Battery laboratories screen electrolytes by mixing small samples from a few stock liquids. By pipette this is slow, and recipes go wrong. They need an automated liquid dispensing workstation: an enclosed bench machine that doses six stock liquids by recipe into open sample vessels, in view of the operator. The liquids are corrosive salt solutions, some giving off solvent vapour, and they must not carry over into each other.

It stands on a laboratory bench and uses the laboratory's own GL45 bottles, a mains lead with a C13 connector, a 6 mm gas hose, a network cable and an extraction duct with an 80 mm square flange. Vessels are loaded by hand, several times an hour.

This is a mid-priced instrument: cost matters, but a lost batch costs the user more. The maker is a sheet-metal and machine shop. It has no budget for moulds or casting tools, its mill takes work up to 750 mm long, and large welded work comes out about 1 mm off.

| Need | Target |
|---|---|
| Yearly volume | 60 |
| Width, depth, height over everything | at most 900, 850, 950 mm |
| Mass | at most 110 kg |
| Bottles (diameter x height with cap) | two each of 2 l (136 x 264), 250 ml (70 x 138), 100 ml (56 x 100) |
| Vessels | six of at least 25 ml, exchanged together, seating one way only |
| Dose | 0.05 to 20 ml, any liquid into any vessel |
| Time for 20 ml | at most 90 s |
| Longest move between vessels | at most 1.5 s |
| Priming waste held | at least 200 ml |
| Spill | one full 2 l bottle caught, away from the electrics |
| Stock liquids | kept 5 K above the room on request |
| Supply | 220 V, 50 Hz, 1 kW; gas at 5 to 8 bar |
| Safety | opening the enclosure stops all motion; emergency stop |

**Design reasoning**

**What the liquids demand**

Six liquids that must not mix need six separate paths from bottle to outlet. A single shared needle would need rinsing after every dose. The load on the head is small: six needles, some liquid and the pull of thin tubes, about 0.2 kg. The heavy load cases are a jam and a spill. In a jam the head catches on something while a drive pushes at full force. In a spill 2 l run over the deck.

**Wet in front, dry behind**

Electrics under the deck would save depth, but every leak would fall on them. I put them in a bay behind a steel bulkhead, 111 mm behind the cabinet's middle; only 24 V heaters, sensors and buttons stay under the deck. The bay ends at z 633 (heights are from the bench), and the gantry runs above it, so it takes no depth from the Y guides. A fan blows into the bay to keep vapour out, and slots high in the rear cover take the extraction duct.

The deck is a stainless tray with a rim all round, so a spill can leave only into a sunk well. Up to the floors of the bottle seats the well holds 316 x 277 x 39 mm = 3.4 l. The sample tray and cups displace about 0.9 l, which leaves 2.5 l for a 2 l bottle.

**Moving the needles, not the cups**

A table that carries the cups front to back would give a simpler gantry. Its rail and screw would lie in the well, where spills collect. An overhead gantry keeps the X and Y guides above z 668 and the Z guide above 280, while the cup rims stand at 153. Strokes are 420 mm in X, 270 in Y and 140 in Z. X needs 309: cups at ±112 plus needles at ±42.5.

**Why each needle has its own lift**

The needles stand 17 mm apart and a cup's bore has a radius of 16.5. If a rigid row dips, the neighbouring needle hits the rim. With the last needle over the far outer cup, the first one stands over the deck, at z 175, while the working tip must reach 148. So each needle hangs on its own 10 mm bore air cylinder with 40 mm stroke. At 5 bar the piston gives 78.5 mm² x 0.5 MPa = 39 N, less the return spring. With Z at its lowest, raised tips clear the deck by 13 mm. A lowered tip is 5 mm inside the cup and about 7.5 mm above a 20 ml fill, so it stays dry.

**Pumps without valves**

Syringe pumps meter well, but each needs a valve, and one small enough for 0.05 ml refills during a 20 ml dose. Peristaltic pumps wet only their tube. With 0.8 mm bore on a 29 mm track, one turn moves 0.503 mm² x 91 mm = 46 µl. The smallest dose is about one turn. At 8 turns a second, 20 ml takes 55 s before losses under the rollers.

**Drives and guides**

Moving masses are estimates: 15 kg on Y, 7 on X, 3 on Z. At 2 m/s² Y needs 30 N and X 14 N plus friction, and Z needs 35 N with gravity.

- Y: 200 W servo, 0.64 N m, 10 mm lead: 2π x 0.64 x 0.9 / 0.010 = 360 N.
- X: 100 W, 0.32 N m, 10 mm lead through a 1:1 belt: 170 N.
- Z: 100 W, 5 mm lead: 360 N, with a spring brake, because the head would otherwise sink when power fails.

These are reserves; 100 W on Y would still give 180 N. At 400 mm/s the X screw turns at 2,400 of its motor's 3,000 rpm. An in-line X motor would end 434 mm left of centre, outside the side skin at 398, so it is folded behind the beam.

The jam sizes the X guide. Y's 360 N at the head's lower edge, 516 mm below the X axis, makes 186 N m. Two size 15 miniature blocks are rated about 2 x 73 = 146 N m. X therefore gets one long size 20 block, rated 350 N m. Y and Z keep size 15, with blocks 60 mm apart. The drives' torque limits stand at rated force.

The beam is a 60 x 30 x 4 mm aluminium tube. Under 69 N at mid-span, over 620 mm, it sags 0.02 mm.

One Y screw drives the right end, and a plain rail guides the left. Accelerating with the head far left twists the gantry by about 12 N m, or 200 N on each driven-side block. A second screw would need synchronising and would help only in a crash.

**True guides on an untrue frame**

The frame is welded 30 x 30 x 1.5 mm steel tube, too large for the mill. Each Y guide therefore lies on its own small weldment, 614 x 100 mm, whose pads are milled in one clamping. These hang on the frame over shims, with M5 screws in 9 mm holes. The right one is levelled first. The left one is tightened while the gantry runs from end to end.

**Making sixty a year**

Skins and bulkhead are 1.2 mm steel, laser-cut, bent where needed and coated. Deck and well are 1.5 mm stainless, welded tight, and the bottle seats are spun. The three slide bases share one extruded channel. Its floor, walls and rail seat are milled in one set-up, so that the walls align the end blocks with the rail. Carriages and blocks are milled 6061; Y and Z share all but the motor blocks. Cups are turned PTFE. The blue borders are extruded lengths welded to milled corners.

Solvent splashes would craze acrylic panes, and a crazed pane can crack and no longer guard the operator. All three are therefore 4 mm toughened glass, about 3 kg heavier. The door's pane weighs 2.9 kg. On its glazing tape alone, 28 N on 130 cm² would make 2.2 kPa, and about 1.7 kPa is usual for a lasting load on foam tape. So each pane stands on two blocks, glued to the door's lower rail or to ledges welded inside the side panels. They are cut from glass-fibre laminate, because glue doesn't hold on acetal. The tape only holds the glass against the sheet.

Bought in are rails, ball screws, servos, pumps, cylinders, valves, sensors, controls and the glass, cut to size.

**Cables and tubes**

The gantry's cables and one air line leave the bay through a grommet and run in two drag chains. Liquid tubes stay in the wet space. The three of each side hang in one 440 mm loop between a wall post and a yoke on the head. Their clearance over the bottle caps is small, an estimated 15 mm, and must be checked on the first machine.

**Assembly and service**

Frame, rivet nuts and floor come first. The welded deck slides in from the right and the bulkhead from the left. Pumps, guide supports, Y, beam with X, Z and head follow, then chains, electrics, front and roof, door, sides and rear cover. Six screws open the rear cover. Each side panel has six screws and a lock, and magnets hold it meanwhile.

**Check against the brief**

- Yearly volume: not shown. It needs no moulds or casting tools, but the shop's hours are to be worked out; the two extrusion dies are not costed.
- Size: met; about 804 mm over the side screws, 745 over the handle, 820 high, against 900, 850 and 950.
- Mass: not shown. The budget is 90 kg, but adding up the pieces gives nearer 102 kg, only 7% under 110. What isn't drawn must be added, and the machine weighed.
- Bottles: met, six sunk seats, each 2 mm wider than its bottle.
- Vessels: met; 33 mm bore x 36 mm deep = 31 ml, in a tray that seats over two unequal pins.
- Dose range and 20 ml in 90 s: to be tested. Roller pulsation matters most at 0.05 ml.
- Longest move: not shown. At 300 mm/s the traverse would take 309 / 300 + 0.15 = 1.2 s, but one needle must rise before it and the next dip after it, 40 / 200 = 0.2 s each, which would make 1.6 s. X therefore runs at 400 mm/s: 309 / 400 + 0.2 + 0.4 = 1.4 s. The needles' 200 mm/s is assumed and their valves' delay is left out, with only 0.1 s to spare below 1.5 s. Both must be worked out from the makers' data, and the move timed.
- Waste: met, 230 ml to the brim against 200.
- Spill: volume met, 2.5 l for 2 l; each deck must be leak-tested, as heaters and sensors lie under it. The deck is flat, so a film remains to be wiped.
- Warming: to be tested. A 2 l bottle loses about 1 W/K, so its 10 W heater gives about 10 K.
- Supply: met; 288 W at 24 V plus 400 W of servos is about 860 W with losses. The cylinders work from 5 bar.
- Safety: to be tested. The door switch removes drive torque, sets the Z brake, vents the needle air and stops the pumps, and there is an emergency stop. The door has no guard lock, and a hand at 1.6 m/s crosses the 78 mm from it to the head, at the front end of Y's stroke, in 0.05 s. Stopping time is to be worked out and measured, with X at its 400 mm/s; if it is longer, a lock must be added. Only the door is switched; the side panels and the rear cover need a tool, and the two covers that lift off by hand open on no moving parts.
- Cost: not costed.
- Liquids: not shown. Their paths are separate, but drips from needles crossing open cups, and the silicone tubes, steel needles and aluminium waste box, must be tested with them.
- Vapour: not shown. The duct's air flow and, for flammable solvents, ignition by motors and heaters must be assessed.
- Connections: met; C14 inlet, 6 mm fitting, RJ45 socket, GL45 caps, nuts for an 80 mm flange.

Known trade-off: at its rear end the head stands between the bottles and must come forward before it moves sideways. A full-force jam at the far left twists the gantry by 360 N x 0.52 m = 187 N m. Shared by both guides, that is 1.6 kN sideways on each block, more than four M3 screws surely hold by friction. This stays open: Y's torque limit must come down to a third, which leaves 0.5 kN. Until then squareness must be checked after such a crash.

design.py (build123d, millimetres) builds the pieces and their assembly, and ends with product, the parts list, where each made piece names the folder of its shop programs. Its other words: bodies: what moves as one, the first standing still; joins: how the copies of a body hold; joints: a tree, each at 0 in the pose drawn; stops: copies that meet at the end of a range; loops: pins that close a linkage; couples: gears, screws, belts and cables; cables: drawn only; order: each copy with the way it comes from, and how far; show: about six seconds of the product at work; yearly: how many are made in a year; spec: the ratings, loads, sizes and flows of such a product; drives: what moves each axis; tools: tool points with their payload. Part 1 of 6:

FILE: design.py
"""Six-channel benchtop liquid dispenser: a three-axis gantry with six needles in a glazed cabinet."""
import math
from collections import namedtuple
from contextlib import contextmanager

from build123d import *


UP, DOWN, LEFT, RIGHT, FRONT, BACK = (0, 0, 1), (0, 0, -1), (-1, 0, 0), (1, 0, 0), (0, -1, 0), (0, 1, 0)
SIDES = (-1, 1)
LOW = (Align.CENTER, Align.CENTER, Align.MIN)
HIGH = (Align.CENTER, Align.CENTER, Align.MAX)

# Fasteners, by thread
PITCH = {3: 0.5, 4: 0.7, 5: 0.8, 8: 1.25}
CLEAR = {3: 3.4, 4: 4.5, 5: 5.5}
COUNTERBORE = {3: 6.5, 4: 8, 5: 10}
CLINCH_HOLE = {3: 4.2, 4: 5.4}
STANDOFF_HOLE = {3: 4.2, 4: 7.1}
RIVET_HOLE, RIVET_HEAD = {3: 5, 4: 6, 5: 7}, {3: 6, 4: 7, 5: 8}
FLOATING = {3: 4, 4: 7, 5: 9}  # holes that take up the welded frame's tolerance; those for M4 and M5 lie under large washers
WASHER_T = {4: 1, 5: 2}  # that for M5 is thick: its hole is wider than the screw's head
SHIM_SIDE, SHIM_SLOT, ROOF_SHIM, GUIDE_SHIM = 20, 5.5, 2, 1  # packs of slotted shims, made up to suit the frame
STUD_NECK, STUD_HEAD, STUD_HEAD_T, STUD_PLAY = 3, 6, 1.2, 0.4  # headed studs that covers hang on
STUD_NECKS = {"Cover stud": 1.6, "Hatch stud": 2.6}
DOWEL_D, DOWEL_L, DOWEL_IN = 4, 12, 7
DOWEL_PRESS, DOWEL_SLIP, DOWEL_SLOT = DOWEL_D - 0.02, DOWEL_D + 0.02, 2

# Cabinet
WIDTH, OVERALL_DEPTH, HEIGHT = 800, 745, 820
DEPTH = 705
SKIN, PLATE, PANE, TAPE_T, TAPE_W = 1.2, 1.5, 4, 1, 6
BORDER_BOTTOM, BORDER_W, BORDER_FACE, BORDER_WALL, BORDER_LIP = 8, 32, 28, 2, 11.5
BORDER_CHAMFER, BORDER_R, OPENING_R, CORNER_LEG, CORNER_RIM, CORNER_R = 9, 20, 8, 45, 11, 4.5
MID_Z = (BORDER_BOTTOM + HEIGHT) / 2
BORDER_H = HEIGHT - BORDER_BOTTOM
BORDER_SCREW_DOWN, BORDER_HOLE, PANEL_GAP = 19, 5.5, 1.5
SKIN_X = WIDTH / 2 - BORDER_W - ROOF_SHIM
FRONT_Y, ROOF_Z, ROOF_R = -348, 816, 16

# Welded frame
TUBE, TUBE_WALL, SILL, SUPPORT_W = 30, 1.5, 20, 60
FRAME_X, FRAME_Y = WIDTH / 2 - BORDER_WALL, 340
FLOOR_Z = 20
FRAME_Z = FLOOR_Z + SKIN
POST_X, POST_Y, POST_L = FRAME_X - TUBE / 2, FRAME_Y - TUBE / 2, 2 * (MID_Z - FRAME_Z)
INNER_X, INNER_Y = FRAME_X - TUBE, FRAME_Y - TUBE
BOTTOM_RAIL_Z, TOP_RAIL_Z = FRAME_Z + TUBE / 2, FRAME_Z + POST_L - TUBE / 2
FASCIA_Z = 632
HEADER_Z = FASCIA_Z + SKIN
HEADER_Y = INNER_Y - TUBE / 2
PAD_W, PAD_L, PAD_T, PAD_STOCK, PAD_RELIEF, PAD_DOWEL = 54, 30, 4, 1, 6.5, -8
SUPPORT_L, SUPPORT_Z = 556, HEADER_Z + GUIDE_SHIM + TUBE / 2
GUIDE_X, GUIDE_Z = 310, SUPPORT_Z + TUBE / 2 + PAD_T
HANGER_W, HANGER_L, HANGER_T, HANGER_SCREW = 100, 48, 3, (41, 12)
BAFFLE_L, BAFFLE_W, BAFFLE_Z = 727, 30, HEADER_Z + 5
FOOT_PLATE, FOOT_PLATE_T = 56, 8
FOOT_X, FOOT_Y = INNER_X - FOOT_PLATE / 2, INNER_Y - FOOT_PLATE / 2
CROSS_SCREWS_X = (-250, 0, 250)
FLOOR_SCREW_Y = 322
ROOF_SCREW_Y, ROOF_FLANGE, ROOF_FLANGE_Y = 230, 36, 300
PLINTH_Z, REAR_LAP, REAR_SCREWS_Z = 140, 10, (130, 784)
REAR_Y = FRAME_Y + SKIN

# Sides
SIDE_SCREW_Y, SIDE_SCREW_Z, SIDE_SCREW_MID = 318, 337, 371.5  # heights from the middle
SIDE_SCREWS = [(s * SIDE_SCREW_Y, MID_Z + k * SIDE_SCREW_Z) for s in SIDES for k in SIDES] + [(0, MID_Z + k * SIDE_SCREW_MID) for k in SIDES]
WINDOW_Y, WINDOW_Z, WINDOW_W, WINDOW_H, WINDOW_R, PANE_LAP = -97, 399, 334, 452, 20, 7
MAGNET_Y, MAGNET_D, MAGNET_T, MAGNET_HOLE = 150, 8, 3, 8.1
LOCK_Y, LOCK_Z, LOCK_D, LOCK_FLAT, LOCK_BARREL, CAM_L, CAM_T = 98, 426, 16, 13.5, 11, 26, 2
AIR_Y, AIR_Z, AIR_PLATE_W, AIR_PLATE_H, SEAM = 233, 223, 160, 330, 2
AIR_W, AIR_H, AIR_SHALLOW, AIR_DEEP, AIR_STEP = 124, 298, 33, 68, 63
AIR_SCREWS = [(s * a, k * b) for a, b in ((70, 135), (45, 157)) for s in SIDES for k in SIDES]
REGULATOR_Z, REGULATOR_OUT, REGULATOR_SCREW, ELBOW_OFF, AIR_HOLE, AIR_HOLE_Z, PRESSURE_SWITCH_Z, PRESSURE_SWITCH = -37, 41, 12, 36, 9, -100, 125, 30

# Front
SCREEN_X, SCREEN_Z, SCREEN_W, SCREEN_H, SCREEN_CUT = 241, 714, 202, 146, (192, 138)
DOOR_W, DOOR_BOTTOM, DOOR_TOP, DOOR_DEEP = 732, 178.5, 630, 16
DOOR_Z = (DOOR_BOTTOM + DOOR_TOP) / 2
DOOR_WINDOW, DOOR_WINDOW_R, DOOR_OPEN = (684, 400), 12, 90
DOOR_RAIL_L, DOOR_RAIL_H, DOOR_RAIL_D, DOOR_RAIL_Z, STAY_RAIL_D, STAY_RAIL_Z = 726, 10, 20, 188, 30, 618.5
PANE_BLOCK = (40, 7, DOOR_Z - DOOR_WINDOW[1] / 2 - PANE_LAP - DOOR_RAIL_Z - DOOR_RAIL_H / 2)  # fills the gap between the door's lower rail and its glass
PANE_LEDGE = (TAPE_T + PANE_BLOCK[1], 14)  # how far it stands out, and how far its leg hangs
STAY_X, STAY_L, STAY_W, STAY_T, STAY_PIN_Y, STAY_PIN_D, STAY_PIN_L, STAY_SLOT = -170, 320, 14, 3, -324, 6, 10, 6.4
STAY_Z, BUSH_D, BUSH_FLANGE_D, BUSH_PLAY = STAY_RAIL_Z + DOOR_RAIL_H / 2 + 1, 8, 16, 0.4
PIVOT_X, PIVOT_Y, HINGE_Z, HINGE_LUG, HINGE_R, HINGE_SCREW = -358, -342, (240, 570), 24, 4, (22, 20)
HANDLE_X, HANDLE_Z, HANDLE_SPAN, HANDLE_D, HANDLE_R, HANDLE_THREAD = 357, 400, 150, 10, 15, 10
HANDLE_OUT = OVERALL_DEPTH - DEPTH / 2 + FRONT_Y - HANDLE_D / 2
STRIKE_W, STRIKE_T = 12, 16
CATCH_Z, DOOR_SWITCH_Z, CATCH_SCREW_Y, CATCH_SCREW = 505, 360, -323, 15
CATCH_Y = FRONT_Y + SKIN + STRIKE_T
HATCH_X, HATCH_Z, HATCH_W, HATCH_H = 256, 103, 188, 110
HATCH_STUDS, HATCH_TILT, LEDGE_W, LEDGE_Z, LATCH_SCREW = [(s * 72, -47) for s in SIDES], 8, 170, (-65, -43), 12  # from the hatch's middle
SERVICE_W, SERVICE_H = 290, 114
SERVICE_STUDS, KEYHOLE_D, KEYHOLE_LIFT = (276, 88), 7, 7
RECESS, RECESS_FLANGE = 23, 14
BUTTONS_X, STOP_X, BUTTON_UP, BUTTON_HOLE, STOP_HOLE = (-44, -6), 44, 59, 19.2, 22.3  # from the recess's middle, and up its slope
SILL_SCREWS_X, SILL_SCREW_Y = (-300, -100, 100, 300), -327

# Deck and what stands on it
DECK_Z, DECK_X, WALL_Y, DECK_RIM, DECK_BACK = 175, 391.5, 111, 10, 20
KERB_Y, KERB_T = 1 - INNER_Y, 3
DECK_SCREWS_X, DECK_SCREW_Z = (-330, -110, 110, 330), 187
WELL_W, WELL_FRONT, WELL_BACK, WELL_Z = 316, -300, -23, 110
TRAY_Y, TRAY_L, TRAY_W, TRAY_H, TRAY_R, TRAY_BASE, TRAY_SINK = -181, 283, 130, 20, 6, 5, 3.5
CUPS = [(s * x, y) for s in SIDES for x, y in ((112, 0), (52, 41), (52, -41))]
CUP_D, CUP_H, CUP_LIP_D, CUP_LIP_H, CUP_BORE, CUP_FLOOR, CUP_EDGE = 36, 38, 39, 8, 33, 2, 0.6
CUP_SEAT, CUP_LEAD = CUP_D + 0.4, 1
TRAY_PINS = {"Tray pin": (-119, 47, 6), "Tray key pin": (119, 47, 8)}  # x, y, diameter: unequal, so that the tray seats one way only
PIN_TIP, PIN_BELOW, PIN_PLAY = 1.5, 3, 0.4
TRAY_SCREWS = [(s * x, y) for s in SIDES for x, y in ((52, 0), (119, -47))]
THUMB_SCREWS = [(x + math.copysign(23, x), y - 18) for x, y in CUPS]
KNOB_D, KNOB_T, KNOB_H, KNOB_STEM, KNOB_THREAD, KNOB_FLUTES, FLUTE_R, FLUTE_AT = 40, 9, 32, 12, 12, 6, 7, 24
KNOB_SCREW, KNOB_EDGE, KNOB_TIP, RELIEF_D, RELIEF_W = 8, 1, 1, 6.2, 2.5
WASTE_Y, WASTE_L, WASTE_W, WASTE_H, WASTE_WALL, WASTE_R = 43, 114, 74, 32, 2, 9
WASTE_STEP, WASTE_SINK, WASTE_LAP = 3, 1.2, 2
# Bottles with GL45 necks: x, y, diameter, height over the cap, height of the shoulder
BOTTLES = {"Large": (314, 18, 136, 264, 118), "Medium": (190, 49, 70, 138, 72), "Small": (112, 53, 56, 100, 50)}
CAP_D, CAP_H, NECK_D = 54, 25, 45
SEAT_DEEP, SEAT_T, SEAT_R, BOSS_D, BOSS_L = 26, 1, 2, 16, 12
LEVEL_UP, DIP_UP = 12, 4.5  # the level sensor's axis and the dip tube's mouth, over the seat's floor
BOTTLE_Z = DECK_Z - SEAT_DEEP
PROBE_HOLE = 12.5
DRAIN_D, DRAIN_WALL, DRAIN_R, DRAIN_DROP, DRAIN_IN, DRAIN_ASIDE, DRAIN_SPOUT = 8, 1, 16, 28, 6, 48, 2
DRAIN_BORE = DRAIN_D - 2 * DRAIN_WALL

# Bulkhead and pumps
BULKHEAD_FLANGE, BAY_LID, AIR_WALL_TOP = 30, 196, 400
BULKHEAD_BOTTOM, BULKHEAD_RAIL_Y, BULKHEAD_EARTH = FRAME_Z + TUBE, WALL_Y + TUBE / 2, (375, 105)
FLOOR_SCREWS_Y = (-FLOOR_SCREW_Y, BULKHEAD_RAIL_Y + FLOOR_SCREW_Y - POST_Y, FLOOR_SCREW_Y)
GROMMETS, GROMMET_HOLE, GROMMET_BORE = [(-370, 236), (240, 254)], 40, 32
LOW_GROMMET_X, LOW_GROMMET_Z = 200, 82
PUMP_PLATE_X, PUMP_PITCH = 208, 100
PLATE_PUMPS = (-PUMP_PITCH, 0, PUMP_PITCH)
PUMPS_X = [s * PUMP_PLATE_X + x for s in SIDES for x in PLATE_PUMPS]
PUMP_Z, PUMP_SIDE, PUMP_DEEP, PUMP_HOLE, PUMP_EAR, PUMP_TRACK, PUMP_TUBE_OUT = 598, 50, 26, 44, 29, 14.5, 14
PUMP_PLATE_W, PUMP_PLATE_TOP, PUMP_PLATE_T, PUMP_STANDOFF, SHELF_Z, SHELF_OUT, SHELF_R = 268, 632, 2, 10, 527, 45, 8
PLATE_SCREWS = [(s * x, z) for x, z in ((125, 539), (50, 617)) for s in SIDES]
PUMP_PLATE_SCREWS = [(s * PUMP_PLATE_X + x, z) for s in SIDES for x, z in PLATE_SCREWS]
PUMP_Y = WALL_Y + SKIN - PUMP_STANDOFF - PUMP_PLATE_T
CLIP_Y, CLIP_OUT, LIQUID_D = PUMP_Y - 35, 6, 2.4
GATHER_X, GATHER_Z, GATHER_POST, TUBE_LOOP = 100, 465, 70, 440  # where the three tubes of a side meet, and their free length from there to the head
P_CLIP_D, P_CLIP_W, P_CLIP_T, P_CLIP_HOLE, P_CLIP_SCREW, P_CLIP_END, P_CLIP_GRIP = 5, 10, 1.2, 4.4, 10.5, 15.5, 2.6

# Slide modules
# x runs toward the motor from the fixed block's face, z up from the base's underside.
STROKE = {"Y": 270, "X": 420, "Z": 140}
LEAD = {"Y": 10, "X": 10, "Z": 5}
PARKED = {"Y": 0, "X": 210, "Z": 110}  # from the motor end of the stroke
BASE_W, BASE_FLOOR, BASE_WALL, BASE_H, SEAT_Z, ROW = 64, 8, 4.5, 34, 6, 21.5
FLOOR_STOCK, FLOOR_W = 0.3, BASE_W - 2 * BASE_WALL  # milled off the extruded floor and walls, which line the end blocks up with the rail
BASE_END = {"Y": 64, "X": 21, "Z": 185}
Rail = namedtuple("Rail", "wide high waist pitch screw screw_l hole head sink")
Runner = namedtuple("Runner", "name wide long body top gap holes screw thread")
# The miniature size 15 guides Y and Z, with two blocks to a rail; X, which takes the moment of the hanging head, has one long block of size 20 (350 N m)
RAIL_15, RUNNER_15 = Rail(15, 10, 12.6, 40, 3, 10, 3.5, 6, 4.5), Runner("Runner", 32, 59, 43, 16, 4, (25, 25), 3, 4)
RAIL_20, RUNNER_20 = Rail(20, 17.5, 14.6, 60, 5, 14, 6, 9.5, 8.5), Runner("X runner", 44, 92.2, 65.2, 30, 4.6, (50, 32), 5, 6)
RAIL, RUNNER = {"Y": RAIL_15, "X": RAIL_20, "Z": RAIL_15}, {"Y": RUNNER_15, "X": RUNNER_20, "Z": RUNNER_15}
RAIL_SEAT = {a: RAIL[a].wide + 0.1 for a in STROKE}
RAIL_L = {"Y": 420, "X": 535, "Z": 290}
RUNNER_TOP, RUNNER_SPAN, RUNNER_OFF, RUNNER_SCREW_L, DATUM_H = SEAT_Z + RUNNER_15.top, 60, -10, 25, 2.5
RUNNERS_AT = {a: (-7,) if a == "X" else (RUNNER_OFF, RUNNER_OFF - RUNNER_SPAN) for a in STROKE}  # from the middle of the carriage's screws
TAIL = {"Y": RUNNER_SPAN, "X": 10, "Z": RUNNER_SPAN}  # what a carriage has beyond its length, away from the motor
RAISED = {a: RUNNER[a].top - RUNNER_15.top for a in STROKE}  # all that lies above the block stands so much higher
SCREW_D, SCREW_Z, JOURNAL, IDLE_JOURNAL, DRIVE_END, SHOULDER = 12, 36, 10, 8, 8, 6
NUT_D, NUT_L, NUT_FLANGE_D, NUT_FLANGE_T, NUT_FLATS, NUT_PCD, NUT_SINK = 24, 30, 40, 10, 28, 32, 4.4
NUT_HOLES = [(NUT_PCD / 2 * math.cos(math.radians(a)), NUT_PCD / 2 * math.sin(math.radians(a))) for a in (30, 150, 210, 330)]
CARRIAGE_L, CARRIAGE_W, CARRIAGE_BODY, CARRIAGE_TOP, WING_Z, LAND_Z, LAND_W = 80, 72, 52, 50, 36, 58, 12
LAND_Y = (CARRIAGE_W - LAND_W) / 2
LAND_HOLES = [(s * ROW, k * LAND_Y) for s in SIDES for k in SIDES]
LAND_DOWELS = [(0, k * LAND_Y) for k in SIDES]
SIDE_HOLE_X, SIDE_HOLE_Z = 11, 44
BLOCK_W, BLOCK_TOP, BLOCK_SEAT, FIXED_L, IDLE_L = FLOOR_W - 0.06, 52, 41.5, 18, 14
BEARING_D, FIXED_BEARING_W, IDLE_BEARING_W, SHOULDER_BORE = 22, 6, 7, 19
CAP_SIDE, CAP_T, CAP_HOLES, CAP_NIP = 31, 4, 22, 0.3
MOTOR_BLOCK_X, MOTOR_FACE, COUPLING_X, COUPLING_L, COUPLING_BORE, SPIGOT_DEEP = 50, 78, 33, 32, 33, 3.5
BLOCK_SCREW_IN = 7
STRIP_W, STRIP_T, STRIP_SCREW_Y = 46, 2, 13
BUMPER_D, BUMPER_H, BUMPER_Y, OVERTRAVEL = 8, 6, 16, 10
END_GAP = BUMPER_H + OVERTRAVEL
SENSOR_L, SENSOR_W, SENSOR_SCREW, SENSOR_EYE, LEAD_HOLE = 23, 8, -7, 7.5, 5
WALL_SENSOR_Z, FLAG_W, FLAG_HEAD, FLAG_T, FLAG_Y = 24, 8.5, (32, 10), 2, BASE_W / 2 + SENSOR_W + 1  # X's sensors sit outside, under its base
HOME_OFF = {"Y": 240, "X": 210, "Z": 30}  # from the motor end: in front of shelves and bottles, in the lane between them, and near the top
TRIP = 8.5  # a limit sensor's eye lies so far past the stroke's end: the dog's edge trips it 4 out, and the drive stops in the 6 that are left
BOX_AT, BOX_SIZE, BOX_Z, BOX_SCREW, BOX_EAR = {"X": -20, "Z": 100}, (40, 18, 18), 19, 24, 3  # junction boxes of the sensors
STROKE_END = -END_GAP - NUT_FLANGE_T - CARRIAGE_L / 2
CARRIAGE_AT = {a: STROKE_END - PARKED[a] for a in STROKE}
IDLE_FACE = {a: STROKE_END - STROKE[a] - CARRIAGE_L / 2 - TAIL[a] - END_GAP for a in STROKE}
RAIL_AT = {a: STROKE_END + sum(at) / len(at) - STROKE[a] / 2 for a, at in RUNNERS_AT.items()}
SENSORS_AT = {a: [STROKE_END + eye - SENSOR_EYE for eye in (TRIP, -HOME_OFF[a], -STROKE[a] - TRIP)] for a in STROKE}
MOUNT_AT = {"Y": (-380, -190, 38), "X": (-470, -340, -180, -25)}
GUIDE_DOWELS = [u + PAD_DOWEL for u in MOUNT_AT["Y"][::2]]  # the front one stands in a slot
# Servo motors: flange, spigot, bolt circle, screw, shaft, shaft length, flange thickness, body length
SERVO = {100: (40, 30, 46, 4, 8, 25, 5, 58), 200: (60, 50, 70, 5, 14, 30, 7, 60)}
BRAKE_L, ENCODER_L, SOCKET_H = 30, 22, 10

# Gantry
GANTRY_Y, BEAM_FACE_Y, BEAM_L, BEAM_D, BEAM_H, BEAM_WALL, BEAM_R, BEAM_SCREW, KEY_HOLE = 109, 164, 698, 30, 60, 4, 1, 22, 10
BEAM_Y, X_SCREW_Z, Z_BACK_Y = BEAM_FACE_Y + BEAM_D / 2, SCREW_Z + RAISED["X"], BEAM_FACE_Y - LAND_Z - RAISED["X"]
SADDLE_T, SADDLE_R, SADDLE_SINK, SADDLE_BLOCK, SADDLE_TAIL_T = 8, 3, 5.2, (60, 44), 22
BEAM_BOTTOM = GUIDE_Z + LAND_Z + SADDLE_T
X_AXIS_Z, Z_BLOCK_Z = BEAM_BOTTOM + BASE_W / 2, 620
BED_Y = (-222, 228)
BELT_TEETH, PULLEY_TEETH, BELT_PITCH, BELT_W, PULLEY_X, PULLEY_HUB, PULLEY_FLANGE, PULLEY_FACE = 100, 24, 3, 9, 29.5, 7.5, 1.2, 10.3
BELT_WINDOW = (BELT_W + 7, 34, 4.5)
BELT_CENTRES = (BELT_TEETH - PULLEY_TEETH) * BELT_PITCH / 2
BELT_AT = PULLEY_X + PULLEY_HUB + PULLEY_FLANGE + PULLEY_FACE / 2
X_MOTOR_FACE, ANGLE_T, ANGLE_LEGS, ANGLE_H, ANGLE_SCREWS, TENSION = 23, 5, (50, 60), 44, (8, -12), 1.5
GUARD_X, GUARD_SIZE, GUARD_LAP, GUARD_SCREWS = -330, (32, 76, 48), 14.5, [(-9, s * 12) for s in SIDES]
CHAIN_W, CHAIN_H, CHAIN_WALL, CHAIN_PITCH, CHAIN_END, CHAIN_LIFT, CHAIN_SCREW = 38, 20, 3, 22, 25, 11, (16, 8)
BEND_LINKS, CHAIN_RUNS = 6, {"Y": (1, 7), "X": (5, 5)}  # links in the bend, and in the lower and the upper run
CHAIN_RISE = CHAIN_PITCH / math.sin(math.pi / 2 / BEND_LINKS)
X_CHAIN_X, X_CHAIN_Y, X_CHAIN_Z = 15, 223, X_AXIS_Z + CARRIAGE_W / 2 - CHAIN_RISE - 2 * CHAIN_LIFT
Y_CHAIN_X, Y_CHAIN_Z, Y_CHAIN_MOVING = GROMMETS[0][0], 660, 112
Y_CHAIN_FIXED = Y_CHAIN_MOVING - (CHAIN_RUNS["Y"][1] - CHAIN_RUNS["Y"][0]) * CHAIN_PITCH
Y_TROUGH, Y_TROUGH_SCREWS, X_TROUGH, X_TROUGH_SCREWS = (-190, 190), (-120, 140), (-210, 230), (-170, -30, 210)
TROUGH_SCREW_UP, BRACKET_SCREW_Y, BRACKET_SCREW_Z = 52, 12, 712
X_BRACKET_Z = X_AXIS_Z + CARRIAGE_W / 2
REST_X, REST_Y, REST_L, REST_ARM, REST_TIE, REST_PITCH = -89, 160, 68, 20, 26, 5  # the rest on which the X chain's five leads cross beam and base

# Head
HEAD_PLATE_T, HEAD_W, HEAD_BOTTOM, HEAD_TOP = 6, 114, 280, 496
HEAD_BACK_Y = Z_BACK_Y - LAND_Z
HEAD_FACE_Y = HEAD_BACK_Y - HEAD_PLATE_T
HEAD_Z = Z_BLOCK_Z + CARRIAGE_AT["Z"]
COVER_T, COVER_Y, COVER_DEEP, COVER_CREASE, COVER_SLANT, COVER_SCREWS_Z = 1, 0, 80, 484, 20, (315, 490)
YOKE_T, YOKE_Y, YOKE_ARM, YOKE_R, YOKE_SCREW_X, YOKE_CLIP_Y, COVER_NOTCH = 8, (21, 79), 8, 2, 20, 74.5, (12, 10)
EYES_X, EYE_Y, EYE_D, EYE_MOUTH, ARCH_LEG = (50, 44, 38), 25, 3.2, 5, 11
NEEDLE_Y, NEEDLE_PITCH, NEEDLE_TIP, NEEDLE_LIFT = 18, 17, 218, 40
NEEDLES_X = [(k - 2.5) * NEEDLE_PITCH for k in range(6)]
HOLDER_Z, HOLDER_SIDE, HOLDER_H, HOLDER_PORT, HOLDER_BORE, ROD_IN, STEM_L, ELBOW_OUT = 246, 15, 30, 13, 2, 6, 5, 5
BAR_Z, BAR_H, BAR_D, BAR_SCREW_X, CYLINDER_NOSE, CYLINDER_L = 286, 10, 18, 52, 8, 90
MANIFOLD_H, MANIFOLD_W, MANIFOLD_SCREW_X, MANIFOLD_LIFT = 30, 112, 17, 12
# On the manifold's back: x, height from its middle, thread, diameter, how far the bend stands out, and how far its leg hangs
FEEDS = {"Valve plug": (-43, 7, 8, 10, 25, 20), "Manifold elbow": (-51, -7, 5, 9, 14, 14)}
FEED_PITCH = {5: PITCH[5], 8: 1}
FEED_NOTCH = (-37, -14, 28)  # its inner edge, bottom and top
FEED_Y, FEED_CLIP_Z = 86, 610

# Electrical bay
MOUNT_STANDOFF, MOUNT_T, MOUNT_X, MOUNT_Z = 12, 2, (-295, 365), (100, 555)
MOUNT_SCREWS = [(x, z) for x in (-283, 30, 343) for z in (112, 543)]
MOUNT_Y = WALL_Y + MOUNT_STANDOFF + MOUNT_T
DRIVES_X, DRIVE_Z, DRIVE_SIZE, DRIVE_TAB = {"Z": -235, "X": -170, "Y": -105}, 365, (40, 150, 135), 82
SUPPLY_X, SUPPLY_Z, SUPPLY_SIZE, SUPPLY_HOLES = 130, 370, (215, 115, 30), (150, 50)
FILTER_X, FILTER_Z, FILTER_TAB = 318, 270, 42
EARTH_BAR_X, EARTH_BAR_Z, EARTH_BAR_TAB, EARTH_BAR_H, EARTH_WAYS = 318, 162, 50, 14, range(-40, 41, 8)
DIN_X, DIN_Z, DIN_L, DIN_SCREWS_X = 0, 170, 580, (-250, 0, 250)  # top-hat rail 35 x 7.5, EN 60715
# On the rail: x, width, height, depth
CONTROLS = {"Breaker": (264, 36, 82, 70), "Contactor": (220, 45, 78, 86), "Safety relay": (182, 22.5, 99, 110), "Door relay": (157, 22.5, 99, 110), "Terminal row": (74, 140, 56, 46),
            "Heater relays": (-19, 44, 90, 72), "Temperature module": (-61, 38, 90, 82), "PLC extension": (-109, 56, 90, 82), "PLC": (-213, 150, 90, 82)}
DRIVE_PLUGS = {"mains": -60, "safety": -36, "signals": -12, "limits": 12, "motor": 36, "encoder": 60}
BRIDGE_X, BRIDGE_Z, BRIDGE_H, BRIDGE_OUT, BRIDGE_FOOT, BRIDGE_SCREW, BRIDGE_SLOTS = (-275, 347), 252, 36, 110, 18, 11, 10
DUMP_X, DUMP_Z, DUMP_T, DUMP_SCREWS, DUMP_PORT = -335, 490, 18, [(9, s * 17.5) for s in SIDES], 8
BOARDS_X, BOARD_Z, BOARD_SIZE, BOARD_HOLES, BOARD_T, BOARD_STANDOFF = (-190, 190), 505, (140, 76), (130, 66), 1.6, 10
BOARD_MOTOR_PLUGS, BOARD_POWER, BOARD_SIGNALS = [(x, 30) for x in (-40, 0, 40)], (-40, -28), (25, -30)
INLET_X, INLET_Z, INLET_CUT, INLET_SCREW, NETWORK_X, NETWORK_HOLE, EARTH_X = 290, 90, (27.5, 47.5), 20, 160, 22.3, 230
FAN_X, FAN_Z, FAN_SIDE, FAN_HOLES, FAN_T = 220, 520, 80, 71.5, 25
EXHAUST_X, EXHAUST_Z = 0, 710
VENT_X, VENT_Z, VENT_SLOT, VENT_PITCH = -180, 230, (50, 4), (60, 9)
# Welded earth studs: the foot of each, the way it stands, and the way its lug points
EARTH_STUDS = {"Cross rail-1": ((60, POST_Y, FRAME_Z + TUBE), UP, RIGHT), "Roof-1": ((125, FRAME_Y, 788), FRONT, DOWN),
               "Left panel-1": ((-FRAME_X, 250, 480), RIGHT, DOWN), "Right panel-1": ((FRAME_X, 250, 110), LEFT, UP),
               "Air box-1": ((AIR_DEEP + SKIN - FRAME_X, 263, 103), RIGHT, UP), "Rear cover-1": ((60, REAR_Y, 200), FRONT, UP),
               "X trough-1": ((-190, BEAM_FACE_Y + BEAM_D + PLATE, 725), BACK, LEFT), "Y trough-1": ((-GUIDE_X - SUPPORT_W / 2 - PLATE, 170, 648), LEFT, BACK)}


def on(point, axis=UP, across=None):
    """A place whose z points along the axis."""
    return Plane(point, x_dir=across, z_dir=axis).location


def grid(wide, high):
    return [(s * wide / 2, k * high / 2) for s in SIDES for k in SIDES]


def bolt_square(watts):
    return SERVO[watts][2] / math.sqrt(2)


def rail_holes(axis):
    count = int((RAIL_L[axis] - 12) // RAIL[axis].pitch) + 1
    return [(k - (count - 1) / 2) * RAIL[axis].pitch for k in range(count)]


def runner_screws(axis):
    """Where a carriage is screwed to its blocks, and how high the screws' heads sit."""
    return [(at + x, y) for at in RUNNERS_AT[axis] for x, y in grid(*RUNNER[axis].holes)], RUNNER_TOP + RUNNER_SCREW_L + 1 - RUNNER[axis].thread


def block_screws(axis):
    """Where the end blocks and the motor block are screwed along a base."""
    return [IDLE_FACE[axis] - BLOCK_SCREW_IN, BLOCK_SCREW_IN] + ([] if axis == "X" else [MOTOR_BLOCK_X + BLOCK_SCREW_IN])


def strip_screws(axis):
    return (IDLE_FACE[axis] - BLOCK_SCREW_IN, SHOULDER / 2 + 1)


def stay_pin_at(angle):
    """How far along the door from its hinge the stay's pin stands, with the door open by so many degrees."""
    pivot = Vector(STAY_X - PIVOT_X, -HEADER_Y - PIVOT_Y).rotate(Axis.Z, angle)
    return pivot.X + math.sqrt(STAY_L ** 2 - (pivot.Y - STAY_PIN_Y + PIVOT_Y) ** 2)


def stay_heading(angle):
    pin = Vector(stay_pin_at(angle), STAY_PIN_Y - PIVOT_Y).rotate(Axis.Z, -angle)
    return math.degrees(math.atan2(PIVOT_Y + pin.Y + HEADER_Y, PIVOT_X + pin.X - STAY_X))


Y_BLOCK_Y, X_BLOCK_X = GANTRY_Y - CARRIAGE_AT["Y"], CARRIAGE_AT["X"]
MODULE = {"Y": on((GUIDE_X, Y_BLOCK_Y, GUIDE_Z), UP, BACK),
          "X": on((X_BLOCK_X, BEAM_FACE_Y, X_AXIS_Z), FRONT, LEFT),
          "Z": on((0, Z_BACK_Y, Z_BLOCK_Z), FRONT, UP)}
PADS_Y = [Y_BLOCK_Y + u for u in MOUNT_AT["Y"]]
GUIDE_HOLES = [(s * ROW, y) for y in PADS_Y for s in SIDES]
LEFT_RAIL_Y = BEAM_Y - (STROKE["Y"] + RUNNER_SPAN) / 2
Z_MOUNT = X_AXIS_Z - Z_BLOCK_Z
SLOPE = math.atan2(RECESS, HATCH_H - RECESS)
SLOPE_FACE = on((0, 0, -HATCH_H / 2), (0, -math.cos(SLOPE), math.sin(SLOPE)), RIGHT)


# ---------------------------------------------------------------- features

def block(x, y, z, mode=Mode.ADD):
    """A box between two values on each axis."""
    with Locations((sum(x) / 2, sum(y) / 2, sum(z) / 2)):
        Box(abs(x[1] - x[0]), abs(y[1] - y[0]), abs(z[1] - z[0]), mode=mode)


def rod(d, z, mode=Mode.ADD):
    """A cylinder between two heights."""
    with Locations((0, 0, sum(z) / 2)):
        Cylinder(d / 2, abs(z[1] - z[0]), mode=mode)


def holes(points, axis, d, depth):
    """Holes that enter faces which look along the axis."""
    with Locations(*[on(p, axis) for p in points]):
        Cylinder(d / 2, depth, align=HIGH, mode=Mode.SUBTRACT)


def tapped(points, axis, d, depth):
    """Blind threads, drilled three and a half pitches deeper."""
    holes(points, axis, d, depth)
    holes(points, axis, d - PITCH[d], depth + 3.5 * PITCH[d])


def lead_in(points, axis, d, size=0.5):
    """Chamfers the mouths of bores."""
    with Locations(*[on(p, axis) for p in points]):
        Cone(d / 2, d / 2 + size, size, align=HIGH, mode=Mode.SUBTRACT)


def counterbored(points, axis, d, sink, depth):
    holes(points, axis, CLEAR[d], depth)
    holes(points, axis, COUNTERBORE[d], sink)


def folded(line, t, radii=None):
    """Section of a folded sheet: one face follows the line, the metal lies to its left, and the inside radius is t unless given."""
    points = [Vector(*p) for p in line]
    normals = [Vector(0, 0, 1).cross(b - a).normalized() for a, b in zip(points, points[1:])]
    pairs = list(zip(normals[:1] + normals, normals + normals[-1:]))
    other = [p + (a + b) * t / (1 + a.dot(b)) for p, (a, b) in zip(points, pairs)]
    with BuildSketch(mode=Mode.PRIVATE) as section:
        Polygon(*[(p.X, p.Y) for p in points + other[::-1]], align=None)
        for k, radius in enumerate(radii or [t] * (len(line) - 2), 1):
            outer, inner = (points[k], other[k]) if pairs[k][0].cross(pairs[k][1]).Z > 0 else (other[k], points[k])
            fillet(section.vertices().sort_by_distance(outer)[0], radius + t)
            fillet(section.vertices().sort_by_distance(inner)[0], radius)
    return section.sketch


def along_x(section, x0, x1, mode=Mode.ADD):
    """Extrudes a (y, z) section."""
    extrude(Plane.YZ.offset(x0) * section, amount=x1 - x0, dir=RIGHT, mode=mode)


def along_y(section, y0, y1, mode=Mode.ADD):
    """Extrudes an (x, z) section."""
    extrude(Plane.XZ.offset(-y0) * section, amount=y1 - y0, dir=BACK, mode=mode)


def outline(*points):
    with BuildSketch(mode=Mode.PRIVATE) as shape:
        Polygon(*points, align=None)
    return shape.sketch


def pan(wide, long, deep, t):
    """A sheet with four flanges that meet at the corners, standing on z = 0."""
    with BuildPart(mode=Mode.PRIVATE) as tray:
        along_y(folded([(-wide / 2, deep), (-wide / 2, 0), (wide / 2, 0), (wide / 2, deep)], t), 2 * t - long / 2, long / 2 - 2 * t)
        along_x(folded([(-long / 2, deep), (-long / 2, 0), (long / 2, 0), (long / 2, deep)], t), 2 * t - wide / 2, wide / 2 - 2 * t)
        for s in SIDES:
            block((s * wide / 2, s * (wide / 2 - t)), (t + 0.2 - long / 2, long / 2 - t - 0.2), (2 * t, deep))
            block((t + 0.2 - wide / 2, wide / 2 - t - 0.2), (s * long / 2, s * (long / 2 - t)), (2 * t, deep))
    return tray.part


def flat(wide, high, t, corner, cuts=()):
    """A flat plate on z = 0 with round corners; cuts are (points, diameter)."""
    with BuildPart(mode=Mode.PRIVATE) as plate:
        with BuildSketch():
            RectangleRounded(wide, high, corner)
            for points, d in cuts:
                with Locations(*points):
                    Circle(d / 2, mode=Mode.SUBTRACT)
        extrude(amount=t)
    return plate.part


def tube(plane, wide, high, length, wall=TUBE_WALL, corner=2 * TUBE_WALL):
    with BuildPart(mode=Mode.PRIVATE) as bar:
        with BuildSketch(plane):
            RectangleRounded(wide, high, corner)
            RectangleRounded(wide - 2 * wall, high - 2 * wall, max(corner - wall, 0.5), mode=Mode.SUBTRACT)
        extrude(amount=length / 2, both=True)
    return bar.part


# ---------------------------------------------------------------- frame

THROUGH_WALL = TUBE_WALL + 1
POST_SCREW_Y = SIDE_SCREW_Y - POST_Y
BORDER_NUTS = [(POST_SCREW_Y, s * (BORDER_H / 2 - BORDER_SCREW_DOWN)) for s in SIDES]
PANEL_NUTS = (3, [(TUBE / 2, POST_SCREW_Y, s * SIDE_SCREW_Z) for s in SIDES], RIGHT)
MAGNETS = [(TUBE / 2, s * MAGNET_Y, MID_Z + SIDE_SCREW_MID - TOP_RAIL_Z) for s in SIDES]
HANGER_SCREWS_X = [s * GUIDE_X + k * HANGER_SCREW[0] for s in SIDES for k in SIDES]
FLOOR_NUTS = (4, [(x, FLOOR_SCREW_Y - POST_Y, -TUBE / 2) for x in CROSS_SCREWS_X], DOWN)
# The rivet nuts of each tube: thread, places, and the way that their face looks; their holes are drilled after welding, through a template for each face of the frame
FRAME_NUTS = {
    "Rear post": [PANEL_NUTS],
    "Hinge post": [PANEL_NUTS, (4, [(-TUBE / 2, -PIVOT_Y - HINGE_SCREW[0] - POST_Y, z + s * HINGE_SCREW[1] - MID_Z) for z in HINGE_Z for s in SIDES], LEFT)],
    "Catch post": [PANEL_NUTS, (3, [(-TUBE / 2, -CATCH_SCREW_Y - POST_Y, MID_Z - z + s * CATCH_SCREW) for z in (CATCH_Z, DOOR_SWITCH_Z) for s in SIDES], LEFT)],
    "Bottom rail": [(3, [(TUBE / 2, 0, MID_Z - SIDE_SCREW_MID - BOTTOM_RAIL_Z)], RIGHT)],
    "Top rail": [(3, [(TUBE / 2, 0, MID_Z + SIDE_SCREW_MID - TOP_RAIL_Z)], RIGHT), (4, [(-TUBE / 2, s * ROOF_SCREW_Y, 0) for s in SIDES], LEFT)],
    "Cross rail": [FLOOR_NUTS],
    "Bulkhead rail": [FLOOR_NUTS, (4, [(x, 0, TUBE / 2) for x in CROSS_SCREWS_X], UP)],
    "Header": [(4, [(STAY_X, 0, -TUBE / 2)], DOWN), (4, [(x, 0, -TUBE / 2) for x in CROSS_SCREWS_X], DOWN), (5, [(x, 0, TUBE / 2) for x in HANGER_SCREWS_X], UP)],
    "Guide support": [(4, [(-SUPPORT_W / 2, y, 0) for y in Y_TROUGH_SCREWS], LEFT)],
    "Sill": [(4, [(x, SILL_SCREW_Y + FRAME_Y - SILL / 2, SILL / 2) for x in SILL_SCREWS_X], UP), (3, [(s * LATCH_SCREW - HATCH_X, 0, -SILL / 2) for s in SIDES], DOWN)],
}


def frame_tube(name, plane, length, wide=TUBE, high=TUBE):
    """A length of tube, drilled and countersunk for its rivet nuts."""
    with BuildPart(mode=Mode.PRIVATE) as member:
        add(tube(plane, wide, high, length))
        for d, points, axis in FRAME_NUTS[name]:
            holes(points, axis, RIVET_HOLE[d], THROUGH_WALL)
            lead_in(points, axis, RIVET_HOLE[d], (RIVET_HEAD[d] - RIVET_HOLE[d]) / 2)
    return member.part


def make_post(name):
    """Its +x face carries the side panel, and two border corners on weld nuts inside its ends."""
    with BuildPart() as post:
        add(frame_tube(name, Plane.XY, POST_L))
        holes([(TUBE / 2, y, z) for y, z in BORDER_NUTS], RIGHT, CLEAR[4], THROUGH_WALL)
    return post.part


def make_rear_post():
    return make_post("Rear post")


def make_hinge_post():
    return make_post("Hinge post")


def make_catch_post():
    return make_post("Catch post")


def make_bottom_rail():
    return frame_tube("Bottom rail", Plane.XZ, 2 * INNER_Y)


def make_top_rail():
    """Two magnets in it keep the side panel standing once its screws are out."""
    with BuildPart() as rail:
        add(frame_tube("Top rail", Plane.XZ, 2 * INNER_Y))
        holes(MAGNETS, RIGHT, MAGNET_HOLE, THROUGH_WALL)
    return rail.part


def make_cross_rail():
    return frame_tube("Cross rail", Plane.YZ, 2 * INNER_X)


def make_bulkhead_rail():
    return frame_tube("Bulkhead rail", Plane.YZ, 2 * INNER_X)


def make_header():
    return frame_tube("Header", Plane.YZ, 2 * FRAME_X)


def make_guide_support():
    """With three pads and two hangers it is a weldment of its own, which fits the mill; plain holes under the pads clear their taps, screws and dowels."""
    with BuildPart() as support:
        add(frame_tube("Guide support", Plane.XZ, SUPPORT_L, SUPPORT_W))
        holes([(x, at + y, TUBE / 2) for x, y in ((-ROW, 0), (0, PAD_DOWEL), (ROW, 0)) for at in PADS_Y], UP, PAD_RELIEF, THROUGH_WALL)
    return support.part


def make_guide_pad():
    """The three of a support are faced, tapped and reamed in one clamping once they are welded on."""
    with BuildPart() as pad:
        Box(PAD_W, PAD_L, PAD_T, align=LOW)
        holes([(s * ROW, 0, PAD_T) for s in SIDES], UP, 4, PAD_T)
        holes([(0, PAD_DOWEL, PAD_T)], UP, DOWEL_PRESS, PAD_T)
    return pad.part


def make_guide_hanger():
    """Hangs a support on a header: shims under it level the rail, and its wide holes let the left rail be set parallel to the right one."""
    x, y = HANGER_SCREW
    return flat(HANGER_W, HANGER_L, HANGER_T, 4, [([(-x, y), (x, y)], FLOATING[5])])


def make_bay_baffle():
    """Shuts the electrical bay off from the gantry between the rear header and the rear cover."""
    return flat(BAFFLE_L, BAFFLE_W, SKIN, 1)


def make_sill():
    return frame_tube("Sill", Plane.YZ, 2 * INNER_X, SILL, SILL)


def make_foot_plate():
    return flat(FOOT_PLATE, FOOT_PLATE, FOOT_PLATE_T, 3, [([(0, 0)], 8)])


# ---------------------------------------------------------------- blue borders

def make_border(length):
    """An extruded length along y: its face lies on x = 0 and its outer edge on z = 0."""
    w, c, t = BORDER_W, BORDER_CHAMFER, BORDER_WALL
    inset = t * math.tan(math.radians(22.5))
    with BuildPart() as border:
        along_y(outline((0, -BORDER_FACE), (0, -c), (-c, 0), (-w, 0), (-w, -BORDER_LIP), (t - w, -BORDER_LIP), (t - w, -t),
                        (-c - inset, -t), (-t, -c - inset), (-t, -BORDER_FACE)), -length / 2, length / 2)
    return border.part


def make_border_rail():
    return make_border(DEPTH - 2 * CORNER_LEG)


def make_border_upright():
    return make_border(BORDER_H - 2 * CORNER_LEG)


def make_border_corner(hand):
    """The face lies on z = 0 and the outer edges on x = 0 and y = 0; the two hands differ in the leg that takes the screw."""
    screw = (SIDE_SCREW_Y - DEPTH / 2, -BORDER_SCREW_DOWN)[::hand]
    with BuildPart() as corner:
        with BuildSketch() as ring:
            RectangleRounded(4 * CORNER_LEG, 4 * CORNER_LEG, BORDER_R, align=(Align.MAX, Align.MAX))
        extrude(amount=-BORDER_W)
        chamfer(corner.edges().group_by(Axis.Z)[-1], BORDER_CHAMFER)
        block((-CORNER_LEG, 0), (-CORNER_LEG, 0), (-BORDER_W, 0), Mode.INTERSECT)
        for inset, radius, top in ((CORNER_RIM, CORNER_R, -BORDER_WALL), (BORDER_FACE, OPENING_R, 0)):
            with BuildSketch(Plane.XY.offset(top)):
                with Locations((-inset, -inset)):
                    RectangleRounded(2 * CORNER_LEG, 2 * CORNER_LEG, radius, align=(Align.MAX, Align.MAX))
            extrude(amount=-BORDER_W, mode=Mode.SUBTRACT)
        holes([(*screw, 0)], UP, BORDER_HOLE, BORDER_WALL)
    return corner.part


def make_right_hand_corner():
    return make_border_corner(1)


def make_left_hand_corner():
    return make_border_corner(-1)


# ---------------------------------------------------------------- skins

def make_roof():
    """Roof and upper fascia in one sheet; the top lies on z = 0, and the side flanges are shimmed to the top rails."""
    lip, rear = FASCIA_Z - ROOF_Z, REAR_SCREWS_Z[1] - REAR_LAP - ROOF_Z
    with BuildPart() as roof:
        along_x(folded([(REAR_Y, rear), (REAR_Y, 0), (FRONT_Y, 0), (FRONT_Y, lip), (8 - HEADER_Y, lip)], SKIN, [ROOF_R - SKIN, ROOF_R - SKIN, SKIN]), -SKIN_X, SKIN_X)
        for s in SIDES:
            block((s * (SKIN_X - 2 * SKIN), s * SKIN_X), (-ROOF_FLANGE_Y - 2, ROOF_FLANGE_Y + 2), (-SKIN, 0), Mode.SUBTRACT)
        along_y(folded([(SKIN_X, -ROOF_FLANGE), (SKIN_X, 0), (-SKIN_X, 0), (-SKIN_X, -ROOF_FLANGE)], SKIN), -ROOF_FLANGE_Y, ROOF_FLANGE_Y)
        with BuildSketch(Plane.XZ.offset(-FRONT_Y)):
            with Locations((SCREEN_X, SCREEN_Z - ROOF_Z)):
                RectangleRounded(*SCREEN_CUT, 1)
        extrude(amount=-SKIN, mode=Mode.SUBTRACT)
        holes([(SKIN_X, s * ROOF_SCREW_Y, TOP_RAIL_Z - ROOF_Z) for s in SIDES], RIGHT, FLOATING[4], 2 * SKIN_X)
        holes([(x, -HEADER_Y, lip) for x in (*CROSS_SCREWS_X, STAY_X)], DOWN, CLEAR[4], SKIN)
        holes([(x, REAR_Y, REAR_SCREWS_Z[1] - ROOF_Z) for x in CROSS_SCREWS_X], BACK, CLINCH_HOLE[4], SKIN)
    return roof.part


def make_floor():
    """Its rear flange is the plinth that carries the mains inlet and the network socket"""
    with BuildPart() as floor:
        along_x(folded([(5 - FRAME_Y, 0), (REAR_Y, 0), (REAR_Y, PLINTH_Z - FLOOR_Z)], SKIN), -SKIN_X, SKIN_X)
        holes([(x, y, 0) for x in CROSS_SCREWS_X for y in FLOOR_SCREWS_Y], DOWN, CLEAR[4], SKIN)
        holes([(x, y, 0) for x, y in grid(2 * FOOT_X, 2 * FOOT_Y)], DOWN, 9, SKIN)
        holes([(x, REAR_Y, REAR_SCREWS_Z[0] - FLOOR_Z) for x in CROSS_SCREWS_X], BACK, CLINCH_HOLE[4], SKIN)
        with BuildSketch(Plane.XZ.offset(-REAR_Y)):
            with Locations((INLET_X, INLET_Z - FLOOR_Z)):
                RectangleRounded(*INLET_CUT, 1)
                with GridLocations(2 * INLET_SCREW, 1, 2, 1):
                    Circle(CLINCH_HOLE[3] / 2)
            with Locations((NETWORK_X, INLET_Z - FLOOR_Z)):
                Circle(NETWORK_HOLE / 2)
            with Locations((EARTH_X, INLET_Z - FLOOR_Z)):
                Circle(4 / 2)
        extrude(amount=SKIN, mode=Mode.SUBTRACT)
    return floor.part

def make_rear_cover():
    """Its inner face lies on y = 0; the fan blows in and keeps vapour out of the bay, and the upper slots take the flange of the room's extraction duct"""
    bottom, top = REAR_SCREWS_Z[0] - REAR_LAP, REAR_SCREWS_Z[1] + REAR_LAP
    with BuildPart() as cover:
        block((-SKIN_X, SKIN_X), (0, SKIN), (bottom, top))
        stiff = (PLINTH_Z + 4, REAR_SCREWS_Z[1] - REAR_LAP - 4)
        for s in SIDES:
            block((s * (SKIN_X - 2 * SKIN), s * SKIN_X), (0, SKIN), (stiff[0] - 2, stiff[1] + 2), Mode.SUBTRACT)
        extrude(Plane.XY.offset(stiff[0]) * folded([(SKIN_X, -15), (SKIN_X, SKIN), (-SKIN_X, SKIN), (-SKIN_X, -15)], SKIN), amount=stiff[1] - stiff[0], dir=UP)
        with BuildSketch(Plane.XZ):
            with Locations(*[(x, z) for x in CROSS_SCREWS_X for z in REAR_SCREWS_Z]):
                Circle(CLEAR[4] / 2)
            with Locations((VENT_X, VENT_Z)):
                with GridLocations(*VENT_PITCH, 3, 8):
                    SlotOverall(*VENT_SLOT)
            for at, d in (((FAN_X, FAN_Z), CLEAR[4]), ((EXHAUST_X, EXHAUST_Z), CLINCH_HOLE[4])):
                with Locations(at):
                    with GridLocations(1, VENT_PITCH[1] - 2, 1, 9):
                        SlotOverall(VENT_SLOT[0] + 10, VENT_SLOT[1])
                    with GridLocations(FAN_HOLES, FAN_HOLES, 2, 2):
                        Circle(d / 2)
        extrude(amount=-SKIN, mode=Mode.SUBTRACT)
    return cover.part


def make_side_panel(air_opening):
    """Flat, with x toward the cabinet's back and y up."""
    with BuildPart() as panel:
        with BuildSketch():
            with Locations((0, MID_Z)):
                RectangleRounded(DEPTH - 2 * (BORDER_FACE + PANEL_GAP), BORDER_H - 2 * (BORDER_FACE + PANEL_GAP), OPENING_R - PANEL_GAP)
            with Locations((WINDOW_Y, WINDOW_Z)):
                RectangleRounded(WINDOW_W, WINDOW_H, WINDOW_R, mode=Mode.SUBTRACT)
            with Locations(*SIDE_SCREWS):
                Circle(FLOATING[3] / 2, mode=Mode.SUBTRACT)
            if air_opening:
                with Locations((AIR_Y, AIR_Z)):
                    RectangleRounded(AIR_PLATE_W + 2 * SEAM, AIR_PLATE_H + 2 * SEAM, 4, mode=Mode.SUBTRACT)
        extrude(amount=SKIN)
        with BuildSketch():
            with Locations((LOCK_Y, LOCK_Z)):
                Circle(LOCK_D / 2 + 0.1)
                Rectangle(2 * LOCK_D, LOCK_FLAT + 0.2, mode=Mode.INTERSECT)
        extrude(amount=SKIN, mode=Mode.SUBTRACT)
    return panel.part


def make_left_panel():
    return make_side_panel(True)


def make_right_panel():
    return make_side_panel(False)


def make_side_pane():
    return flat(WINDOW_W + 2 * PANE_LAP, WINDOW_H + 2 * PANE_LAP, PANE, WINDOW_R + PANE_LAP)


def make_lower_fascia():
    """Its face lies on y = 0; the top flange laps the deck and the bottom one the floor."""
    top, bottom = DECK_Z + SKIN, FLOOR_Z - SKIN
    with BuildPart() as fascia:
        along_x(folded([(SILL - FRAME_Y - FRONT_Y, top), (0, top), (0, bottom), (-INNER_Y - FRONT_Y, bottom)], SKIN, [SKIN, 12 - SKIN]), -SKIN_X, SKIN_X)
        with BuildSketch(Plane.XZ):
            with Locations(*[(s * HATCH_X, HATCH_Z) for s in SIDES]):
                RectangleRounded(HATCH_W, HATCH_H, 2)
            with Locations((0, HATCH_Z)):
                RectangleRounded(SERVICE_W - 32, SERVICE_H - 32, 6)
            with Locations(*[(x, HATCH_Z + z + KEYHOLE_LIFT) for x, z in grid(*SERVICE_STUDS)]):  # keyholes
                Circle(KEYHOLE_D / 2)
                with Locations((0, (STUD_PLAY / 2 - KEYHOLE_LIFT) / 2)):
                    SlotCenterToCenter(KEYHOLE_LIFT - STUD_PLAY / 2, STUD_NECK + STUD_PLAY, rotation=90)
        extrude(amount=-SKIN, mode=Mode.SUBTRACT)
        holes([(x, SILL_SCREW_Y - FRONT_Y, top) for x in SILL_SCREWS_X], UP, CLEAR[4], SKIN)
        holes([(x, -FLOOR_SCREW_Y - FRONT_Y, bottom) for x in CROSS_SCREWS_X], DOWN, CLEAR[4], SKIN)
    return fascia.part


def make_service_cover():
    """Hangs in four keyholes: it is pushed up and drawn off."""
    return flat(SERVICE_W, SERVICE_H, SKIN, 2)


def make_hatch():
    """Stands on two studs; pressed at the top, it is tipped out by its latch and lifts off."""
    return flat(HATCH_W - 2 * SEAM, HATCH_H - 2 * SEAM, SKIN, 1.5)


def make_hatch_back():
    """A ledge behind the opening's lower edge, notched for the hatch's studs"""
    notch = STUD_NECK + STUD_PLAY
    with BuildPart() as ledge:
        with BuildSketch():
            with Locations((0, sum(LEDGE_Z) / 2)):
                RectangleRounded(LEDGE_W, LEDGE_Z[1] - LEDGE_Z[0], 3)
            with Locations(*[(x, z + STUD_PLAY / 2 + notch) for x, z in HATCH_STUDS]):
                SlotCenterToCenter(2 * notch, notch, rotation=90, mode=Mode.SUBTRACT)
        extrude(amount=SKIN)
    return ledge.part


def make_button_panel():
    """A sloping face behind the fascia's opening; its flanges lie on y = 0 and are spot-welded there."""
    half, edge = HATCH_H / 2, HATCH_H / 2 + RECESS_FLANGE
    with BuildPart() as panel:
        along_x(folded([(0, edge), (0, half), (RECESS, half - RECESS), (0, -half), (0, -edge)], SKIN), -HATCH_W / 2, HATCH_W / 2)
        for x, d in ((BUTTONS_X[0], BUTTON_HOLE), (BUTTONS_X[1], BUTTON_HOLE), (STOP_X, STOP_HOLE)):
            with Locations(SLOPE_FACE * Pos(x, BUTTON_UP)):
                Hole(d / 2, 2 * SKIN)
    return panel.part


def make_button_cheek():
    half = HATCH_H / 2
    with BuildPart() as cheek:
        extrude(outline((0, half + 2), (0, -half - 2), (2, -half - 2), (RECESS + 2, half - RECESS), (1, half + 2)), amount=SKIN, dir=UP)
    return cheek.part


def make_door():
    """A shallow pan that lies face down, with y toward the cabinet's floor."""
    with BuildPart() as door:
        add(pan(DOOR_W, DOOR_TOP - DOOR_BOTTOM, DOOR_DEEP, SKIN))
        with BuildSketch():
            RectangleRounded(*DOOR_WINDOW, DOOR_WINDOW_R)
            with Locations(*[(HANDLE_X, DOOR_Z - HANDLE_Z + s * HANDLE_SPAN / 2) for s in SIDES]):
                Circle(CLEAR[4] / 2)
        extrude(amount=SKIN, mode=Mode.SUBTRACT)
        for z in HINGE_Z:
            block((-DOOR_W / 2, 2 * SKIN - DOOR_W / 2), (DOOR_Z - z - HINGE_LUG / 2 - 1, DOOR_Z - z + HINGE_LUG / 2 + 1), (0, DOOR_DEEP), Mode.SUBTRACT)
    return door.part


def make_door_pane():
    return flat(DOOR_WINDOW[0] + 2 * PANE_LAP, DOOR_WINDOW[1] + 2 * PANE_LAP, PANE, DOOR_WINDOW_R + PANE_LAP)


def make_pane_block():
    """Two of them carry the weight of each pane, so that the tape doesn't have to"""
    return flat(*PANE_BLOCK, 1)


def make_pane_ledge():
    """Carries a block inside a side panel: its top lies on z = 0 and its back on y = 0"""
    out, down = PANE_LEDGE
    with BuildPart() as ledge:
        along_x(folded([(out, 0), (0, 0), (0, -down)], SKIN), -PANE_BLOCK[0] / 2, PANE_BLOCK[0] / 2)
    return ledge.part


def make_handle():
    """A bent rod whose tapped ends stand on y = 0."""
    half = HANDLE_SPAN / 2
    with BuildPart() as handle:
        with BuildLine() as path:
            FilletPolyline((0, 0, -half), (0, -HANDLE_OUT, -half), (0, -HANDLE_OUT, half), (0, 0, half), radius=HANDLE_R)
        with BuildSketch(Plane((0, 0, -half), z_dir=FRONT)):
            Circle(HANDLE_D / 2)
        sweep(path=path.wire())
        tapped([(0, 0, s * half) for s in SIDES], BACK, 4, HANDLE_THREAD)
    return handle.part


def make_strike_bar():
    """Joins the door's rails, backs the handle, and is what the magnet holds and the door switch senses"""
    with BuildPart() as bar:
        block((-STRIKE_W / 2, STRIKE_W / 2), (0, STRIKE_T), (DOOR_RAIL_Z + DOOR_RAIL_H / 2 - HANDLE_Z, STAY_RAIL_Z - DOOR_RAIL_H / 2 - HANDLE_Z))
        holes([(0, STRIKE_T, s * HANDLE_SPAN / 2) for s in SIDES], BACK, CLEAR[4], STRIKE_T)
    return bar.part


def make_door_rail():
    """Keeps the door from twisting when it is pushed against its stay"""
    return tube(Plane.YZ, DOOR_RAIL_D, DOOR_RAIL_H, DOOR_RAIL_L)


STAY_RAIL_Y = FRONT_Y + SKIN + STAY_RAIL_D / 2
STAY_SLOT_X = (round(PIVOT_X + stay_pin_at(DOOR_OPEN) + (STAY_SLOT - STAY_PIN_D) / 2, 2), round(PIVOT_X + stay_pin_at(0)) + 3)


def make_stay_rail():
    """The stay's pin runs in its slot, whose end stops the open door"""
    with BuildPart() as rail:
        add(tube(Plane.YZ, STAY_RAIL_D, DOOR_RAIL_H, DOOR_RAIL_L))
        with BuildSketch(Plane.XY.offset(DOOR_RAIL_H / 2)):
            with Locations((sum(STAY_SLOT_X) / 2, STAY_PIN_Y - STAY_RAIL_Y)):
                SlotCenterToCenter(STAY_SLOT_X[1] - STAY_SLOT_X[0], STAY_SLOT)
        extrude(amount=-THROUGH_WALL, mode=Mode.SUBTRACT)
    return rail.part


def make_stay_arm():
    """Swings on its bush at the origin"""
    with BuildPart() as arm:
        with BuildSketch():
            with Locations((STAY_L / 2, 0)):
                SlotCenterToCenter(STAY_L, STAY_W)
        extrude(amount=STAY_T)
        holes([(0, 0, STAY_T)], UP, BUSH_D + BUSH_PLAY, STAY_T)
        holes([(STAY_L, 0, STAY_T)], UP, STAY_PIN_D + 0.1, STAY_T)
    return arm.part


BUSH_L = FASCIA_Z - STAY_Z


def make_stay_bush():
    """Its wide end is screwed up against the header"""
    with BuildPart() as bush:
        rod(BUSH_D, (0, BUSH_L))
        rod(BUSH_FLANGE_D, (STAY_T + BUSH_PLAY, BUSH_L))
        rod(CLEAR[4], (0, BUSH_L), Mode.SUBTRACT)
    return bush.part


def make_air_plate():
    with BuildPart() as plate:
        add(flat(AIR_PLATE_W, AIR_PLATE_H, SKIN, 2, [(AIR_SCREWS, CLEAR[3])]))
        block((-AIR_W / 2, AIR_W / 2), (-AIR_H / 2, AIR_H / 2), (0, SKIN), Mode.SUBTRACT)
    return plate.part


def make_air_box():
    """The stepped back of the air recess; x runs into the cabinet."""
    half = AIR_H / 2
    with BuildPart() as box:
        along_y(folded([(0, half), (AIR_SHALLOW, half), (AIR_SHALLOW, AIR_STEP), (AIR_DEEP, AIR_STEP), (AIR_DEEP, -half), (0, -half)], SKIN), -AIR_W / 2, AIR_W / 2)
        cut = PRESSURE_SWITCH / 2 + 0.2
        block((AIR_SHALLOW, AIR_SHALLOW + SKIN), (-cut, cut), (PRESSURE_SWITCH_Z - cut, PRESSURE_SWITCH_Z + cut), Mode.SUBTRACT)
        holes([(AIR_DEEP, s * REGULATOR_SCREW, REGULATOR_Z) for s in SIDES], LEFT, CLEAR[4], SKIN)
        holes([(AIR_DEEP, -ELBOW_OFF, AIR_HOLE_Z)], LEFT, AIR_HOLE, SKIN)
    return box.part
